**Pressure calibration manifold: four test ports from one source**

**Who needs it and why**
Calibration labs and instrument workshops compare pressure gauges and transmitters with a reference. Each change costs time with spanners and sealing tape, and the dial often ends up facing the wrong way. They need a bench block that shares one source among four instruments. The source already regulates, relieves and vents the pressure.

**Must fit**
- One inlet and four upright test ports at one height, all G1/4 female, ISO 228
- EN 837 gauges: sealing face 9.5 mm across, 11 mm under the shoulder, with a 5 x 2 mm spigot
- Coned hose and instrument studs up to 12 mm long, using the usual 2 mm bonded washer
- 160 mm dials (bezels to 165 mm) on neighbouring ports

**Targets**
- Gas from vacuum to 160 bar; proof at 1.5 times
- Shut in at 160 bar, loses no more than 0.1% in five minutes
- Instruments fitted without spanner or tape, at 2 N·m or less, with the dial facing the reader
- Unused ports can be closed; closures supplied
- Grit above 50 microns from the source kept out of the instruments
- Carries 2.5 kg on each test port without tipping
- Survives a 250 N sideways knock on the tip of a closed port
- Catches 100 ml of drips on a level bench
- With all ports closed: at most 300 mm wide, 380 mm deep, 150 mm high and 9 kg
- Wearing seals renewed at the customer's bench with hand tools

**Environment**
- Indoors, 5 to 40 °C, with traces of oil and water

**Business**
- 500 a year
- Factory cost of €400 or less

The designer's answer:

**What the pressure and the hand ask for**

1. **Rating.** The brief's 160 bar leaves nothing for overshoot at the source, so I size for 200 bar working and 300 bar proof. Two seal sizes set the thrust in a connector:
   - A flat gauge end seals within 9.2 mm: 66.5 mm² x 30 N/mm² = 2.0 kN at proof.
   - A coned stud seals further out, so pressure fills a 14 mm bore: 154 mm² x 30 = 4.6 kN. This case sizes the connector.

2. **Four posts in a square.** A row shows every dial, but three pitches of 165 mm are already 495 mm, against 300 mm allowed. A square at 182 mm pitch leaves 17 mm between bezels. The price is that the front dials hide the rear ones, so the rear posts suit transmitters or dials turned to face the back. That misses the target for a reader in front, so the buyer must choose before release: large rear dials read from behind, or a row in a block over 495 mm wide.

**Tightening a gauge without turning it**

3. **A nut that swivels on a fixed stem.** In a plain tapped post the thread decides where the dial stops; half a turn of correction takes 0.67 mm of packing, and a spanner. Quick couplings need an adaptor left on every instrument. Instead, one hand holds the gauge and the other turns a nut, which draws the gauge down 1.337 mm a turn.

4. **Keeping the nut on.** The stem has a 21 mm head. It drops into the nut from above, and a screwed-in insert carrying the G1/4 thread closes the nut over it with 0.5 mm of float. Releasing a gauge tends to unscrew the insert, so a dog-point M4 screw keys it. At 2 N·m the 2.5 mm dog carries 2/0.0122 = 164 N, or 33 N/mm².

5. **A polymer bush under the head.** Stainless sliding on stainless can gall. A flanged bush separates nut and stem. Its flange is squeezed between 17 and 20 mm diameter: 4,620 N/87 mm² = 53 N/mm² at proof, against a rated 80.

6. **Two ways to seal, one depth.** A face O-ring sits in the stem's nose, 10.2 mm below the washer seat and 10.6 mm below the insert's top.
   - An EN 837 face, 11 mm down, meets the nose with its shoulder still 0.4 mm clear.
   - A 12 mm coned stud on a 2 mm washer enters 10 mm and stays 0.2 mm clear of the nose while the nut is drawn up. A second O-ring, between stem and insert, closes the way round.

   Both recesses squeeze their 1.5 mm cord by 0.3 mm, a fifth. An undercut lip keeps the face ring in place when a gauge is lifted off.

**Joining five ports inside one plate**

7. **Aluminium plate.** A 265 x 265 x 35 mm slab in stainless would weigh nearly 20 kg before drilling. Aluminium 6061-T6 keeps the whole product at 7.8 kg, and it machines faster, which helps the €400 aim.

8. **Three galleries in a U.** Two 4 mm holes run forward from the rear face and one crosses under the front posts. A fourth would close the ring, but adds a plug and gains nothing once flow stops. Each entry takes a bought G1/8 plug, sunk into the edge.

9. **The 35 mm thickness.** It holds a 19 mm port, a 4 mm wall, the 4 mm gallery and 8 mm below. The inlet axis is 12 mm up, 2 mm above the galleries, which leaves 5 mm under its M14 thread.

10. **Filter in the inlet.** A 40 micron sintered cup is pressed into the inlet stem's tail and stands in a 6 mm chamber that opens into the cross gallery. The chamber floor is 0.5 mm from its end, so the cup cannot leave its 6.3 mm seat.

11. **Stem roots.** Each stem has an M14 x 1 root and seals on the flat port floor.
    - Tightened to 15 N·m, it presses with about 15/(0.15 x 0.014) = 7 kN. Pressure lifts the post with 2.2 kN at proof.
    - A 250 N knock at the plug's tip, 71 mm up, gives 17.7 N·m and about 87 N/mm² at the thread root, against some 200 yield.

12. **One stem for all five places.** Only the inlet needs the filter seat, but boring it in every tail gives one part at 2,500 a year. The cost aim decides this.

**Drips, fingers and the bench**

13. **Tray.** The top is sunk 2 mm inside a 6 mm rim, which holds about 117 ml. Islands keep the stem roots out of the puddle.

14. **Feet.** The inlet's 40 mm nut hangs 8 mm below the plate. Feet 26 mm high leave 18 mm for fingers. They stand 107.5 mm from the centre lines, outside the posts' 91 mm, so a loaded post cannot tip the block.

**Making 500 a year**

- **Base:** milled and anodised, with threads and seats masked. The galleries are gun-drilled first, being 57 diameters deep, so no riser, port or chamber leads the drill astray. Crossings are deburred and flushed.
- **Stem:** turned from 304 bar at both ends, flats milled, passivated. The root thread, drawn at its nominal 14 mm, is cut on the 13.95 mm shank diameter so that it passes the bush.
- **Nut and insert:** turned from free-cutting 303; the nut is knurled. The insert's dog hole is drilled through its own nut, and the two stay a pair.
- **Blanking plug:** turned from 304 hexagon bar.
- **Foot:** moulded NBR, cored to even out its walls.
- **Bought:** O-rings, bushes, filter, gallery plugs with seals, screws and washers.

**Order of assembly**

1. Wash the base, inspect the galleries and tighten the three gallery plugs to 10 N·m.
2. Press a bush into each nut.
3. Fit three greased O-rings to each stem and drop it through its nut, root first.
4. Run the paired insert home by hand and drive the lock screw's dog into its hole.
5. Press the filter into the inlet stem.
6. Screw in the five stems by their 12 mm flats, with thread locker kept off the tails. The locker matters because tightening a gauge drags the stem in its unscrewing direction.
7. Screw on the feet, fit four blanking plugs with a trace of PTFE paste on their threads against galling, proof-test and leak-test through the inlet, then plug that in the same way.

**Check against the brief**

| Target | Verdict |
|---|---|
| Five G1/4 ports, four at one height; EN 837 and coned studs | Met at nominal sizes, 0.4 and 0.2 mm clear with the nut drawn up; the 0.2 mm for coned studs depends on close tolerances, to be tested |
| Neighbouring 165 mm bezels | Met, 17 mm apart |
| Vacuum to 160 bar, 240 bar proof | Sized for 200 and 300; to be tested |
| 0.1% loss in five minutes | To be tested |
| No spanner or tape, 2 N·m, dial facing reader | The nut turns without the dial, but large front dials hide the rear ones, a miss put to the buyer; torque to be tested, estimated at 0.5 N·m on the face ring and not known on a bonded washer |
| Closures | Met, five supplied |
| Grit above 50 microns | A 40 micron cup is fitted; the largest grit it passes is to be tested |
| 2.5 kg on each port | Met; posts stand inside the feet, and the 7.8 kg block holds down a dial that hangs further out: its weight acts about 100 mm inside the feet, so two dials on one side tip it only from 7.8 x 100/5 = 156 mm beyond them |
| 250 N knock | Stem calculated; whole connector to be tested |
| 100 ml of drips | Met under the test ports, about 117 ml; drips from the inlet miss the tray, so it needs one of its own, not in the model yet, or the buyer's word that the test ports are enough |
| 300 x 380 x 150 mm | Met: 265 x 336 x 132 mm |
| 9 kg | Met, 7.8 kg |
| Seals renewed at the bench | Met: face ring through the mouth, swivel ring after removing lock screw and insert |
| 5 to 40 °C, oil and water | NBR, stainless and anodising suit it |
| 500 a year | Processes chosen for it |
| €400 | Not costed, so parts and assembly must be priced before release; served by the aluminium plate, common stem and bought seals |

Weak spots I accept, all but the second:
- A coned or wide-mouthed stud without its washer leaks.
- The ports do not shut themselves; vent before undoing one. Someone will forget, and once the face ring lets go, 160 bar fills the 13.16 mm thread and pushes a flat gauge off with 136 x 16 = 2,176 N, so before release the connector must be changed to let the pressure fall while its threads still hold. A hole through the insert's side would leak with a coned stud, and a slot down the thread can go only (13.6 - 13.16)/2 = 0.22 mm deeper than the thread before it reaches the washer's seat. How to let out more gas than a source left open feeds in, and away from the fingers, has to be worked out and tried. The model doesn't have this change yet: its connector still lacks any such way to vent, and its posts still stand in the square, whichever layout the buyer chooses.
- Renewing the filter means unscrewing the inlet stem and fitting it again with fresh locker.
- The filter does not stop dirt that comes out of an instrument.
- Solvents and brake fluid need other rubbers.

design.py (build123d, millimetres) builds the pieces and their assembly, and ends with product, the parts list, where each made piece names the folder of its shop programs. Its other words: bodies: what moves as one, the first standing still; joins: how the copies of a body hold; joints: a tree, each at 0 in the pose drawn; holds_by: the pair that keeps a setting, or hand, or load; stops: copies that meet at the end of a range; order: each copy with the way it comes from, and how far; show: about six seconds of the product at work; comes_out: pulls right out; carries: the load of its use; yearly: how many are made in a year; spec: the ratings, loads, sizes and flows of such a product.

FILE: design.py
"""Four-port pressure calibration manifold with hand-tight G1/4 connectors, for gas from -1 to 200 bar."""
from math import radians, sqrt, tan

from build123d import *


# Threads and seals
G14, G14_PITCH, G14_CORE = 13.16, 1.337, 11.8  # G1/4, ISO 228
G18, G18_PITCH, G18_CORE = 9.73, 0.907, 8.8  # G1/8, ISO 228
M24, M24_PITCH, M24_CORE = 24, 1.5, 22.5  # insert in the nut, run home by hand and keyed by the lock screw
ROOT_D, ROOT_PITCH, ROOT_CORE = 14, 1, 13  # M14 x 1, stem in the base, tightened to 15 Nm with thread locker
FACE_RING, ROOT_RING, SWIVEL_RING, RING_CORD = 5.5, 6, 11.5, 1.5  # bores and cord of a stem's O-rings, 90 Shore A
RECESS_DEPTH, LIP_H, UNDERCUT = 1.2, 0.2, 0.6  # half dovetail at each end of a stem; it squeezes its ring by a fifth
FACE_LIP_D, ROOT_LIP_D = 8, 8.5  # the lips close over the rings and keep them captive
BORE = 4  # through stems, risers and galleries
EDGE = 0.5

# Base
BASE_W, BASE_H, CORNER_R = 265, 35, 25
TOP_CHAMFER, BOTTOM_CHAMFER = 2.5, 1.5
RIM_W, TRAY_DEPTH, TRAY_SLOPE_W, ISLAND_D = 6, 2, 4, 28  # drip tray, with an island under each post
POST_PITCH, INLET_Z, PORT_MOUTH_D = 182, 12, 15
PORT_THREAD_DEPTH, PORT_DEPTH = 17.5, 19  # the stem and its ring seat on the flat floor
GALLERY_Z = 10  # leaves a wall of 4 under the floors of the ports
GALLERY_D, GALLERY_OVERRUN = BORE, 4  # gun-drilled past the last crossing
GALLERY_DEPTH = (BASE_W + POST_PITCH) / 2 + GALLERY_OVERRUN
SEAT_D, SEAT_DEPTH, SEAT_SINK_D = 15, 4.5, 9.9  # G1/8 port of a gallery plug, ISO 1179-1
SEAT_THREAD_DEPTH, SEAT_CORE_DEPTH = 16, 18
CHAMBER_D, CHAMBER_DEPTH = 6, 42  # round the filter; it opens into the cross gallery, and its floor keeps the filter in its seat
FOOT_SCREW, FOOT_CORE, FOOT_THREAD_DEPTH, FOOT_CORE_DEPTH = 6, 5, 13, 16

# Stem; heights from the face of the base
STEM_D, NUT_Z = 14, 41
SHANK_D = 13.95  # 14 d8: runs in the bush once that is pressed in
FLATS, FLAT_Z, FLAT_L = 12, 10, 12
HEAD_D, HEAD_Z, HEAD_H = 21, 39, 3.5  # keeps the nut captive
JOURNAL_D, JOURNAL_TOP = 13.85, 48  # stands in the insert's seal bore
GROOVE_D, GROOVE_Z, GROOVE_W = 11.6, 45, 2  # of the swivel ring
NOSE_D = 11.2  # stands inside the G1/4 core
TAIL_D, ROOT_THREAD_TOP, ROOT_THREAD_END = 12.5, -0.5, -15  # the plain tail spans the tap's lead
SPIGOT_D, SPIGOT_DEPTH = 5.3, 3  # takes the 5 x 2 spigot of an EN 837 gauge
FILTER_SEAT_D, FILTER_SEAT_DEPTH = 5, 7.5  # in the tail
LEAD = 1  # chamfer at the start of the G1/4 and M24 outside threads

# Filter and thrust bush
FILTER_D, FILTER_BORE, FILTER_L = 5.02, 3, 30  # a porous cup, pressed into the inlet stem by its open end
BUSH_D, BUSH_L, BUSH_FLANGE_D, BUSH_FLANGE_T = 16, 6, 22, 1  # pressed into the nut, under the stem's head
BUSH_BORE, BUSH_PRESS = 14.06, 0.08  # free bore, and the grip in the nut, which closes the bore by as much

# Swivel nut; heights from the underside of the knurled band
NUT_D, NUT_H, NUT_CHAMFER = 40, 18, 0.7
KNURL_STARTS, KNURL_PITCH, KNURL_DEPTH, KNURL_ROOT = 64, 2, 0.4, 0.2  # pressed by two 45 degree wheels; pitch and root along the axis
KNURL_FLANK = 33  # slope of a tooth's side, square to its groove
COLLAR_D, COLLAR_H = 30, 8
NUT_FLOOR = HEAD_Z - NUT_Z - BUSH_FLANGE_T
NUT_CLEAR_D, NUT_MOUTH_DEPTH, NUT_RELIEF_W = 24.5, 6, 3  # above and below the thread
LOCK_D, LOCK_CORE, LOCK_DROP = 4, 3.3, 3  # radial hole, tapped M4
LOCK_L, LOCK_KEY, DOG_D, DOG_L = 6, 2, 2.5, 1.2  # dog-point set screw, fitted with thread locker

# Thread insert; heights from the underside of its flange
BOSS_D, BOSS_H = 30, 3
SPOT_D, SPOT_DEPTH, MOUTH_D = 21, 0.4, 13.6  # flat seat for a G1/4 bonded washer, and countersink
PILOT_D, PILOT_L = 24.45, 5.5  # centres the insert in the nut's mouth
DOG_HOLE_D, DOG_HOLE_DEPTH = 2.6, 1.5  # drilled through the nut's radial hole, with the insert run home
NECK_D, NECK_L = 21.6, 3  # thread relief
SEAL_BORE, SEAL_LEAD_D, SEAL_LEAD_L = 14, 14.8, 1.2  # runs on the swivel ring, which makes the seat gas-tight
END_FLOAT = 0.5  # of the nut on the stem
INSERT_L = NUT_Z + NUT_H - HEAD_Z - HEAD_H - END_FLOAT

# The G1/4 port. A flat end with a mouth of 6 at most seals by hand on the face ring: the face of an EN 837 gauge is 9.5 across
# and 11 under its shoulder. Coned, wide-mouthed and short studs, to 12 long, seal on the seat with a bonded washer 2 thick.
G14_DEPTH, NOSE_DEPTH = 12.5, 10.2  # from the seat to the thread's end, and to the stem's nose
SEAL_BORE_L = INSERT_L + BOSS_H - SPOT_DEPTH - G14_DEPTH
STEM_TOP = NUT_Z + NUT_H + BOSS_H - SPOT_DEPTH - NOSE_DEPTH

# Blanking plug; heights from its sealing end
PLUG_L, PLUG_NECK_D, PLUG_NECK_L = 13, 11.2, 2
HEX_AF, HEX_H, HEX_CHAMFER = 14, 6.5, 30

# Foot
FOOT_H, FOOT_TOP_D, FOOT_SOLE_D, FOOT_ROUND = 26, 47, 36, 2
FOOT_HOLE, FOOT_WEB, FOOT_POCKET_D = 6.5, 8, 14  # for the screw and its washer
CELLS, CELL_CIRCLE, CELL_D, CELL_DEPTH, CELL_DRAFT = 8, 30, 8, 16, 5  # cored from above
FOOT_SCREW_L, FOOT_SCREW_HEAD, FOOT_SCREW_KEY = 20, 10, 5  # fitted with thread locker
FOOT_SQUEEZE = 0.8  # the washer is drawn so far into the web
WASHER_D, WASHER_BORE, WASHER_T = 12, 6.4, 1.6

# Gallery plug
GP_HEAD_D, GP_HEAD_H, GP_L, GP_KEY = 14, 4, 8, 5  # tightened to 10 Nm
GP_NECK_D, GP_NECK_L, GP_GROOVE_D, GP_GROOVE_DEPTH = 8.3, 2, 12, 0.8
GP_RING_BORE, GP_RING_D, GP_RING_T = 8.4, 11.9, 1  # the DIN 3869 profile ring that comes on the plug

# Places on the base; the z of each points out of the metal
POSTS = [Location((x * POST_PITCH / 2, y * POST_PITCH / 2, BASE_H)) for y in (-1, 1) for x in (-1, 1)]
INLET = Location((0, -BASE_W / 2, INLET_Z), (90, 0, 0))
PORTS = [*POSTS, INLET]
GALLERIES = [  # a U: two from the rear face, one across from the right
    *[Location((x * POST_PITCH / 2, BASE_W / 2, GALLERY_Z), (-90, 0, 0)) for x in (-1, 1)],
    Location((BASE_W / 2, -POST_PITCH / 2, GALLERY_Z), (0, 90, 0)),
]
FEET = [(x * (BASE_W / 2 - CORNER_R), y * (BASE_W / 2 - CORNER_R)) for y in (-1, 1) for x in (-1, 1)]
UP, DOWN = (Align.CENTER, Align.CENTER, Align.MIN), (Align.CENTER, Align.CENTER, Align.MAX)


def rim(part, d, z):
    """The round edge of that diameter at that height."""
    return [e for e in part.edges().filter_by(GeomType.CIRCLE) if abs(2 * e.radius - d) < 0.01 and abs(e.arc_center.Z - z) < 0.01]


def make_base():
    with BuildPart() as base:
        with BuildSketch():
            RectangleRounded(BASE_W, BASE_W, CORNER_R)
        extrude(amount=BASE_H)
        chamfer(base.edges().group_by(Axis.Z)[-1], TOP_CHAMFER)
        chamfer(base.edges().group_by(Axis.Z)[0], BOTTOM_CHAMFER)
        # drip tray and islands
        with BuildSketch(Plane.XY.offset(BASE_H)) as tray:
            RectangleRounded(BASE_W - 2 * RIM_W, BASE_W - 2 * RIM_W, CORNER_R - RIM_W)
        with BuildSketch(Plane.XY.offset(BASE_H - TRAY_DEPTH)):
            offset(tray.sketch_local, -TRAY_SLOPE_W)
        loft(ruled=True, mode=Mode.SUBTRACT)
        with Locations(*POSTS):
            Cone(ISLAND_D / 2 + TRAY_SLOPE_W, ISLAND_D / 2, TRAY_DEPTH, align=DOWN)
        # stem ports, risers and filter chamber
        with Locations(*PORTS):
            CounterSinkHole(ROOT_D / 2, PORT_MOUTH_D / 2, PORT_THREAD_DEPTH, 90)
            Hole(ROOT_CORE / 2, PORT_DEPTH)
        with Locations(*POSTS):
            Hole(BORE / 2, BASE_H - GALLERY_Z)
        with Locations(INLET):
            Hole(CHAMBER_D / 2, CHAMBER_DEPTH)
        # galleries and their plug ports
        with Locations(*GALLERIES):
            CounterBoreHole(G18_CORE / 2, SEAT_D / 2, SEAT_DEPTH, SEAT_CORE_DEPTH)
            Hole(GALLERY_D / 2, GALLERY_DEPTH)
            with Locations((0, 0, -SEAT_DEPTH)):
                CounterSinkHole(G18 / 2, SEAT_SINK_D / 2, SEAT_THREAD_DEPTH - SEAT_DEPTH, 90)
        with Locations(*[Location(at, (180, 0, 0)) for at in FEET]):
            CounterBoreHole(FOOT_CORE / 2, FOOT_SCREW / 2, FOOT_THREAD_DEPTH, FOOT_CORE_DEPTH)
    return base.part


def make_stem():
    with BuildPart() as stem:
        for d, low, high in (
            (TAIL_D, -PORT_DEPTH, ROOT_THREAD_END),
            (ROOT_D, ROOT_THREAD_END, 0),
            (SHANK_D, 0, HEAD_Z),
            (HEAD_D, HEAD_Z, HEAD_Z + HEAD_H),
            (JOURNAL_D, HEAD_Z + HEAD_H, GROOVE_Z),
            (GROOVE_D, GROOVE_Z, GROOVE_Z + GROOVE_W),
            (JOURNAL_D, GROOVE_Z + GROOVE_W, JOURNAL_TOP),
            (NOSE_D, JOURNAL_TOP, STEM_TOP),
        ):
            with BuildSketch(Plane.XY.offset(low)):
                Circle(d / 2)
            extrude(amount=high - low)
        chamfer(rim(stem, ROOT_D, ROOT_THREAD_END), 0.7 * ROOT_PITCH)
        chamfer(rim(stem, HEAD_D, HEAD_Z) + rim(stem, HEAD_D, HEAD_Z + HEAD_H), EDGE)
        chamfer(rim(stem, TAIL_D, -PORT_DEPTH) + rim(stem, JOURNAL_D, JOURNAL_TOP) + rim(stem, NOSE_D, STEM_TOP), EDGE / 2)
        Hole(BORE / 2)
        # ring recesses, with the spigot's room and the filter's seat behind them
        for end, lip, d, depth in (
            (Location((0, 0, STEM_TOP)), FACE_LIP_D, SPIGOT_D, SPIGOT_DEPTH),
            (Location((0, 0, -PORT_DEPTH), (180, 0, 0)), ROOT_LIP_D, FILTER_SEAT_D, FILTER_SEAT_DEPTH),
        ):
            with Locations(end):
                CounterBoreHole(d / 2, lip / 2, RECESS_DEPTH, depth)
                with Locations((0, 0, -RECESS_DEPTH)):
                    Cone(lip / 2 + UNDERCUT, lip / 2, RECESS_DEPTH - LIP_H, align=UP, mode=Mode.SUBTRACT)
        # spanner flats
        with BuildSketch(Plane.XY.offset(FLAT_Z)):
            Circle(STEM_D)
            Rectangle(FLATS, STEM_D, mode=Mode.SUBTRACT)
        extrude(amount=FLAT_L, mode=Mode.SUBTRACT)
    return stem.part


def make_swivel_nut():
    root, sunk = NUT_D / 2 - KNURL_DEPTH, 0.05
    with BuildPart() as tooth:  # what four grooves of the knurl leave standing
        with BuildSketch():
            Rectangle(*[(KNURL_PITCH - KNURL_ROOT) / sqrt(2)] * 2, rotation=45)
        extrude(amount=KNURL_DEPTH + sunk, taper=KNURL_FLANK)
    with BuildPart() as nut:
        Cylinder(root, NUT_H, align=UP)
        chamfer(nut.edges().filter_by(GeomType.CIRCLE), NUT_CHAMFER - KNURL_DEPTH)
        with BuildSketch():
            Circle(COLLAR_D / 2)
        extrude(amount=-COLLAR_H)
        with Locations((0, 0, NUT_H)):
            CounterBoreHole(M24 / 2, NUT_CLEAR_D / 2, NUT_MOUTH_DEPTH, NUT_H - NUT_FLOOR)
        with Locations((0, 0, NUT_FLOOR)):
            Cylinder(NUT_CLEAR_D / 2, NUT_RELIEF_W, align=UP, mode=Mode.SUBTRACT)
        Hole(BUSH_D / 2)
        chamfer(rim(nut, COLLAR_D, -COLLAR_H) + rim(nut, BUSH_D, -COLLAR_H) + rim(nut, BUSH_D, NUT_FLOOR) + rim(nut, NUT_CLEAR_D, NUT_H), EDGE)
        # diamond knurl, each row half a tooth round from the last; flat-sided teeth, and no half teeth on the chamfers
        with Locations(*[Location((0, 0, row * KNURL_PITCH / 2), (row + 1) * 180 / KNURL_STARTS) for row in range(1, 2 * NUT_H // KNURL_PITCH)]):
            with PolarLocations(root - sunk, KNURL_STARTS):
                add(tooth.part, rotation=(0, 90, 0))
        with Locations(Location((NUT_D / 2, 0, NUT_H - LOCK_DROP), (0, 90, 0))):
            Hole(LOCK_D / 2, NUT_D / 2)
    return nut.part


def make_thread_insert():
    with BuildPart() as insert:
        for d, low, high in (
            (BOSS_D, 0, BOSS_H),
            (PILOT_D, -PILOT_L, 0),
            (NECK_D, -PILOT_L - NECK_L, -PILOT_L),
            (M24, -INSERT_L, -PILOT_L - NECK_L),
        ):
            with BuildSketch(Plane.XY.offset(low)):
                Circle(d / 2)
            extrude(amount=high - low)
        chamfer(rim(insert, BOSS_D, BOSS_H), EDGE)
        chamfer(rim(insert, M24, -INSERT_L), LEAD)
        # G1/4 female gauge port, ISO 228
        with Locations((0, 0, BOSS_H)):
            Hole(SPOT_D / 2, SPOT_DEPTH)
        with Locations((0, 0, BOSS_H - SPOT_DEPTH)):
            CounterSinkHole(G14 / 2, MOUTH_D / 2, counter_sink_angle=90)
        # seal bore and its lead-in
        with Locations((0, 0, -INSERT_L)):
            Cylinder(SEAL_BORE / 2, SEAL_BORE_L, align=UP, mode=Mode.SUBTRACT)
            Cone(SEAL_LEAD_D / 2, SEAL_BORE / 2, SEAL_LEAD_L, align=UP, mode=Mode.SUBTRACT)
        with Locations(Location((PILOT_D / 2, 0, -LOCK_DROP), (0, 90, 0))):
            Hole(DOG_HOLE_D / 2, DOG_HOLE_DEPTH)
    return insert.part


def make_blanking_plug():
    with BuildPart() as plug:
        with BuildSketch(Plane.XY.offset(PLUG_L)):
            RegularPolygon(HEX_AF / 2, 6, major_radius=False)
        extrude(amount=HEX_H)
        with BuildSketch(Plane.XZ):  # the corners are turned off above and below
            for z, way in ((PLUG_L, 1), (PLUG_L + HEX_H, -1)):
                Polygon(*[(HEX_AF / 2, z), (HEX_AF, z), (HEX_AF, z + way * HEX_AF / 2 * tan(radians(HEX_CHAMFER)))][::way], align=None)
        revolve(axis=Axis.Z, mode=Mode.SUBTRACT)
        Cylinder(PLUG_NECK_D / 2, PLUG_L, align=UP)
        Cylinder(G14 / 2, PLUG_L - PLUG_NECK_L, align=UP)  # G1/4 male, ISO 228
        chamfer(rim(plug, G14, 0), LEAD)
    return plug.part


def make_foot():
    with BuildPart() as foot:
        Cone(FOOT_SOLE_D / 2, FOOT_TOP_D / 2, FOOT_H, align=UP)
        fillet(rim(foot, FOOT_SOLE_D, 0), FOOT_ROUND)
        with Locations(Location((0, 0, 0), (180, 0, 0))):
            CounterBoreHole(FOOT_HOLE / 2, FOOT_POCKET_D / 2, FOOT_H - FOOT_WEB)
        with BuildSketch(Plane.XY.offset(FOOT_H)):
            with PolarLocations(CELL_CIRCLE / 2, CELLS):
                Circle(CELL_D / 2)
        extrude(amount=-CELL_DEPTH, taper=CELL_DRAFT, mode=Mode.SUBTRACT)
    return foot.part


def make_gallery_plug():
    # G1/8 socket plug, ISO 1179-2 form E
    with BuildPart() as plug:
        Cylinder(GP_HEAD_D / 2, GP_HEAD_H, align=UP)
        Cylinder(GP_GROOVE_D / 2, GP_GROOVE_DEPTH, align=UP, mode=Mode.SUBTRACT)
        with Locations((0, 0, -GP_L)):
            Cylinder(GP_NECK_D / 2, GP_L + GP_GROOVE_DEPTH, align=UP)
            Cylinder(G18 / 2, GP_L - GP_NECK_L, align=UP)
        with BuildSketch(Plane.XY.offset(GP_HEAD_H)):
            RegularPolygon(GP_KEY / 2, 6, major_radius=False)
        extrude(amount=-GP_KEY, mode=Mode.SUBTRACT)
    return plug.part


def make_gallery_seal():
    with BuildPart() as ring:  # it thins toward its bore, and bears on the seat outside the countersink
        Cylinder(GP_RING_D / 2, GP_RING_T)
        with Locations(Location((0, 0, -GP_RING_T / 2), (180, 0, 0))):
            CounterSinkHole(GP_RING_BORE / 2, GP_RING_D / 2 - GP_RING_T / 2, counter_sink_angle=135)
    return ring.part


def make_o_ring(bore):
    with BuildPart() as ring:
        Torus((bore + RING_CORD) / 2, RING_CORD / 2)
    return ring.part


def make_filter():
    with BuildPart() as cup:
        Cylinder(FILTER_D / 2, FILTER_L, align=DOWN)
        Hole(FILTER_BORE / 2, FILTER_L - (FILTER_D - FILTER_BORE) / 2)
        chamfer(rim(cup, FILTER_D, 0), EDGE / 2)
    return cup.part


def make_thrust_bush():
    with BuildPart() as bush:
        Cylinder(BUSH_FLANGE_D / 2, BUSH_FLANGE_T, align=DOWN)
        Cylinder((BUSH_D + BUSH_PRESS) / 2, BUSH_L, align=DOWN)
        Hole(BUSH_BORE / 2)
        chamfer(rim(bush, BUSH_BORE, 0) + rim(bush, BUSH_D + BUSH_PRESS, -BUSH_L), EDGE)
    return bush.part


def make_socket_screw(d, length, key, head_d=0):
    """ISO 4762 with a head, ISO 4028 with a dog point in its place."""
    with BuildPart() as screw:
        shank = length if head_d else length - DOG_L
        Cylinder(d / 2, shank, align=DOWN)
        chamfer(rim(screw, d, -shank), d / 10)
        if head_d:
            Cylinder(head_d / 2, d, align=UP)
        else:
            Cylinder(DOG_D / 2, length, align=DOWN)
        with BuildSketch(screw.faces().sort_by(Axis.Z)[-1]):
            RegularPolygon(key / 2, 6, major_radius=False)
        extrude(amount=-0.55 * d, mode=Mode.SUBTRACT)
    return screw.part


def make_washer():
    with BuildPart() as washer:
        Cylinder(WASHER_D / 2, WASHER_T, align=UP)
        Hole(WASHER_BORE / 2)
    return washer.part


# The five connectors: front left, front right, rear left, rear right, inlet
BENCH = Location((0, 0, FOOT_H))
CONNECTORS = [BENCH * port for port in PORTS]
# flats, lock screws and hexagons face wherever their threads come tight
STEM_TURNS, NUT_TURNS, PLUG_TURNS = (-50, 14, 0, -36, 0), (-104, 60, -23, -117, 55), (25, -12, 30, 35, -11)
NUTS = [at * Location((0, 0, NUT_Z), turn) for at, turn in zip(CONNECTORS, NUT_TURNS)]
SEATS = [BENCH * at * Location((0, 0, -SEAT_DEPTH)) for at in GALLERIES]
UNDER_WEB = [Location((x, y, FOOT_H - FOOT_WEB + FOOT_SQUEEZE), (180, 0, 0)) for x, y in FEET]
RING_RISE = RECESS_DEPTH / 2  # a ring's middle lies halfway down its recess

if __name__ == "__main__":
    stem, nut, insert, plug, foot = make_stem(), make_swivel_nut(), make_thread_insert(), make_blanking_plug(), make_foot()
    face_ring, swivel_ring, root_ring = make_o_ring(FACE_RING), make_o_ring(SWIVEL_RING), make_o_ring(ROOT_RING)
    bush, gallery_plug, gallery_seal = make_thrust_bush(), make_gallery_plug(), make_gallery_seal()
    lock_screw, washer = make_socket_screw(LOCK_D, LOCK_L, LOCK_KEY), make_washer()
    foot_screw = make_socket_screw(FOOT_SCREW, FOOT_SCREW_L, FOOT_SCREW_KEY, FOOT_SCREW_HEAD)
    assembly = Compound(children=[
        BENCH * make_base(),  # Base-1
        *[at * Rot(Z=turn) * stem for at, turn in zip(CONNECTORS, STEM_TURNS)],  # Stem
        *[at * nut for at in NUTS],  # Swivel nut
        *[at * Pos(Z=HEAD_Z) * bush for at in CONNECTORS],  # Thrust bush
        *[at * Pos(Z=NUT_H) * insert for at in NUTS],  # Thread insert
        *[at * Location((PILOT_D / 2 + LOCK_L - DOG_L, 0, NUT_H - LOCK_DROP), (0, 90, 0)) * lock_screw for at in NUTS],  # Lock screw
        *[at * Location((0, 0, STEM_TOP), turn) * plug for at, turn in zip(CONNECTORS, PLUG_TURNS)],  # Blanking plug
        *[at * Pos(Z=STEM_TOP - RING_RISE) * face_ring for at in CONNECTORS],  # Face O-ring
        *[at * Pos(Z=GROOVE_Z + GROOVE_W / 2) * swivel_ring for at in CONNECTORS],  # Swivel O-ring
        *[at * Pos(Z=RING_RISE - PORT_DEPTH) * root_ring for at in CONNECTORS],  # Root O-ring
        CONNECTORS[-1] * Pos(Z=FILTER_SEAT_DEPTH - PORT_DEPTH) * make_filter(),  # Filter-1
        *[at * gallery_plug for at in SEATS],  # Gallery plug
        *[at * Pos(Z=GP_GROOVE_DEPTH / 2) * gallery_seal for at in SEATS],  # Gallery seal
        *[Location(at) * foot for at in FEET],  # Foot
        *[at * washer for at in UNDER_WEB],  # Foot washer
        *[at * Pos(Z=WASHER_T) * foot_screw for at in UNDER_WEB],  # Foot screw
    ])


def point(place, z):
    return list((place * Pos(Z=z)).position)


def way(place, sign=1):
    return [sign * round(v) for v in Plane(place).z_dir]


def thread(male, d, pitch, place, start, end):
    return {"male": male, "d": d, "pitch": pitch, "from": point(place, start), "to": point(place, end)}


def spin(connectors, angle):
    return {f"{joint} {n}": sign * angle for n in connectors for joint, sign in (("swivel", -1), ("unplug", 1))}


OWN = Location()
EACH = list(enumerate(CONNECTORS, 1))
PLUG_OUT, OVER_PLUG = 8 * 360, STEM_TOP + PLUG_L + HEX_H
GAUGE_N, RATED_BAR, HAND_NM = 30, 200, 2

product = {
    "name": "Four-port pressure calibration manifold",
    "yearly": 500,
    "pieces": {
        "Base": {"folder": "base", "material": "aluminium 6061-T6", "finish": "anodised aluminium", "threads": [
            *[thread(False, ROOT_D, ROOT_PITCH, at, ROOT_THREAD_TOP, -PORT_THREAD_DEPTH) for at in PORTS],
            *[thread(False, G18, G18_PITCH, at, -SEAT_DEPTH, -SEAT_THREAD_DEPTH) for at in GALLERIES]]},
        "Stem": {"folder": "stem", "material": "stainless steel 304", "finish": "stainless steel",
                 "threads": [thread(True, ROOT_D, ROOT_PITCH, OWN, ROOT_THREAD_TOP, ROOT_THREAD_END)]},
        "Swivel nut": {"folder": "swivel_nut", "material": "stainless steel 303", "finish": "stainless steel",
                       "threads": [thread(False, M24, M24_PITCH, OWN, NUT_H - NUT_MOUTH_DEPTH, NUT_FLOOR + NUT_RELIEF_W)]},
        "Thread insert": {"folder": "thread_insert", "material": "stainless steel 303", "finish": "stainless steel", "threads": [
            thread(True, M24, M24_PITCH, OWN, -PILOT_L - NECK_L, -INSERT_L),
            thread(False, G14, G14_PITCH, OWN, BOSS_H - SPOT_DEPTH, SEAL_BORE_L - INSERT_L)]},
        "Blanking plug": {"folder": "blanking_plug", "material": "stainless steel 304", "finish": "stainless steel",
                          "threads": [thread(True, G14, G14_PITCH, OWN, PLUG_L - PLUG_NECK_L, 0)]},
        "Foot": {"folder": "foot", "material": "rubber NBR", "finish": "black rubber"},
        "Thrust bush": {"bought": f"flanged polymer plain bearing {STEM_D} x {BUSH_D} x {BUSH_L}, ISO 3547, self-lubricating, 80 MPa",
                        "material": "PA6-GF30", "finish": "dark grey plastic", "grams": 0.7},
        "Lock screw": {"bought": f"dog-point set screw ISO 4028 M{LOCK_D} x {LOCK_L}", "material": "stainless steel 304",
                       "finish": "blackened steel", "grams": 0.4, "threads": [thread(True, LOCK_D, 0.7, OWN, 0, DOG_L - LOCK_L)]},
        "Face O-ring": {"bought": f"ORING {FACE_RING}x{RING_CORD}", "material": "rubber NBR"},
        "Swivel O-ring": {"bought": f"ORING {SWIVEL_RING}x{RING_CORD}", "material": "rubber NBR"},
        "Root O-ring": {"bought": f"ORING {ROOT_RING}x{RING_CORD}", "material": "rubber NBR"},
        "Gallery plug": {"bought": "hexagon socket plug G1/8, ISO 1179-2 form E, 400 bar", "material": "stainless steel 316",
                         "finish": "stainless steel", "grams": 7, "threads": [thread(True, G18, G18_PITCH, OWN, -GP_NECK_L, -GP_L)]},
        "Gallery seal": {"bought": f"profile seal ring DIN 3869 G1/8, {GP_RING_BORE} x {GP_RING_D} x {GP_RING_T}", "material": "rubber NBR",
                         "finish": "black rubber", "grams": 0.05},
        "Filter": {"bought": f"porous sintered stainless filter cup {FILTER_SEAT_D} x {FILTER_BORE} x {FILTER_L}, 40 micron",
                   "material": "sintered stainless steel", "finish": "stainless steel", "grams": 1.8},
        "Foot washer": {"bought": f"ISO7089 M{FOOT_SCREW}", "material": "stainless steel 304"},
        "Foot screw": {"bought": f"ISO4762 M{FOOT_SCREW}x{FOOT_SCREW_L}", "material": "stainless steel 304"},
    },
    "bodies": {
        "frame": ["Base-1"],
        **{f"nut {n}": [f"Swivel nut-{n}", f"Thrust bush-{n}", f"Thread insert-{n}", f"Lock screw-{n}"] for n, _ in EACH},
        **{f"plug {n}": [f"Blanking plug-{n}"] for n, _ in EACH},
    },
    "joins": [
        *[[f"Stem-{n}", "Base-1", "glue"] for n, _ in EACH],  # medium-strength thread locker with primer, kept off the tail
        *[[f"Thrust bush-{n}", f"Swivel nut-{n}", "press"] for n, _ in EACH],
        ["Filter-1", "Stem-5", "press"],
    ],
    "joints": [
        # a tight plug or gauge draws the bush against the stem's head; an open nut also drops by its end float, which is left out
        *[{"name": f"swivel {n}", "type": "hinge", "on": "frame", "moves": f"nut {n}", "at": point(at, HEAD_Z - BUSH_L / 2), "axis": way(at),
           "holds_by": [f"Thrust bush-{n}", f"Stem-{n}"]} for n, at in EACH],
        # the range ends where the plug leaves its thread and is lifted away
        *[{"name": f"unplug {n}", "type": "screw", "on": f"nut {n}", "moves": f"plug {n}", "at": point(at, STEM_TOP), "axis": way(at),
           "pitch": G14_PITCH, "range": [0, PLUG_OUT], "comes_out": True, "holds_by": [f"Blanking plug-{n}", f"Face O-ring-{n}"]} for n, at in EACH],
    ],
    "stops": [{"joint": f"unplug {n}", "at": 0, "between": [f"Blanking plug-{n}", f"Stem-{n}"]} for n, _ in EACH],
    "order": [
        {"put": ["Base-1"]},
        *[step for n, at in enumerate(SEATS, 1) for step in (
            {"group": f"gallery plug {n}", "steps": [
                {"put": [f"Gallery plug-{n}"]},
                {"put": [f"Gallery seal-{n}"], "from": way(at, -1), "travel": 15}]},
            {"put": [f"@gallery plug {n}"], "from": way(at), "travel": 20})],
        *[step for n, at in EACH for step in (
            {"group": f"connector {n}", "steps": [
                {"put": [f"Swivel nut-{n}"]},
                {"put": [f"Thrust bush-{n}"], "from": way(at), "travel": 30},
                {"group": f"stem {n}", "steps": [
                    {"put": [f"Stem-{n}"]},
                    {"put": [f"Swivel O-ring-{n}", f"Face O-ring-{n}"], "from": way(at), "travel": 15},
                    {"put": [f"Root O-ring-{n}"], "from": way(at, -1), "travel": 15}]},
                {"put": [f"@stem {n}"], "from": way(at), "travel": 85},
                {"put": [f"Thread insert-{n}"], "from": way(at), "travel": 20},
                {"put": [f"Lock screw-{n}"], "from": list(Plane(NUTS[n - 1]).x_dir), "travel": 15},
                *[{"put": ["Filter-1"], "from": way(at, -1), "travel": 15}] * (n == len(PORTS))]},
            {"put": [f"@connector {n}"], "from": way(at), "travel": 45})],
        *[{"put": [f"{name}-{n}" for n in range(1, len(FEET) + 1)], "from": [0, 0, -1], "travel": 35} for name in ("Foot", "Foot washer", "Foot screw")],
        *[{"put": [f"Blanking plug-{n}"], "from": way(at), "travel": 15} for n, at in EACH],
    ],
    "show": [
        {"move": spin([5], PLUG_OUT), "seconds": 2},
        {"move": spin([1, 2, 3, 4], PLUG_OUT), "seconds": 2},
        {"move": spin([1, 2, 3, 4, 5], 0), "seconds": 2.5},
    ],
    "carries": [{"on": [f"Thread insert-{n}"], "newtons": GAUGE_N} for n in range(1, len(POSTS) + 1)],
    "spec": {
        # the nose stands inside the thread so that a gauge reaches it; a stud 12 long seats on its bonded washer, not on a bare shoulder
        "mates": [[f"Thread insert-{n}", "G1/4 port"] for n, _ in EACH],
        # the least clear bore is that of the filter cup; between the two passages the gas goes through its porous wall
        "flows": [{"of": "air", "bar": RATED_BAR, "in": point(CONNECTORS[-1], STEM_TOP - SPIGOT_DEPTH), "out": point(at, STEM_TOP - SPIGOT_DEPTH), "bore": 3}
                  for at in CONNECTORS[:-1]],
        "loads": [*[{"in": copy, "bar": RATED_BAR} for copy in ("Base-1", "Stem-1", "Thread insert-1")], {"joint": "unplug 1", "newton_metres": HAND_NM}],
        "size": [BASE_W, BASE_W + OVER_PLUG, FOOT_H + BASE_H + OVER_PLUG],
        "grams": 7800,
    },
}
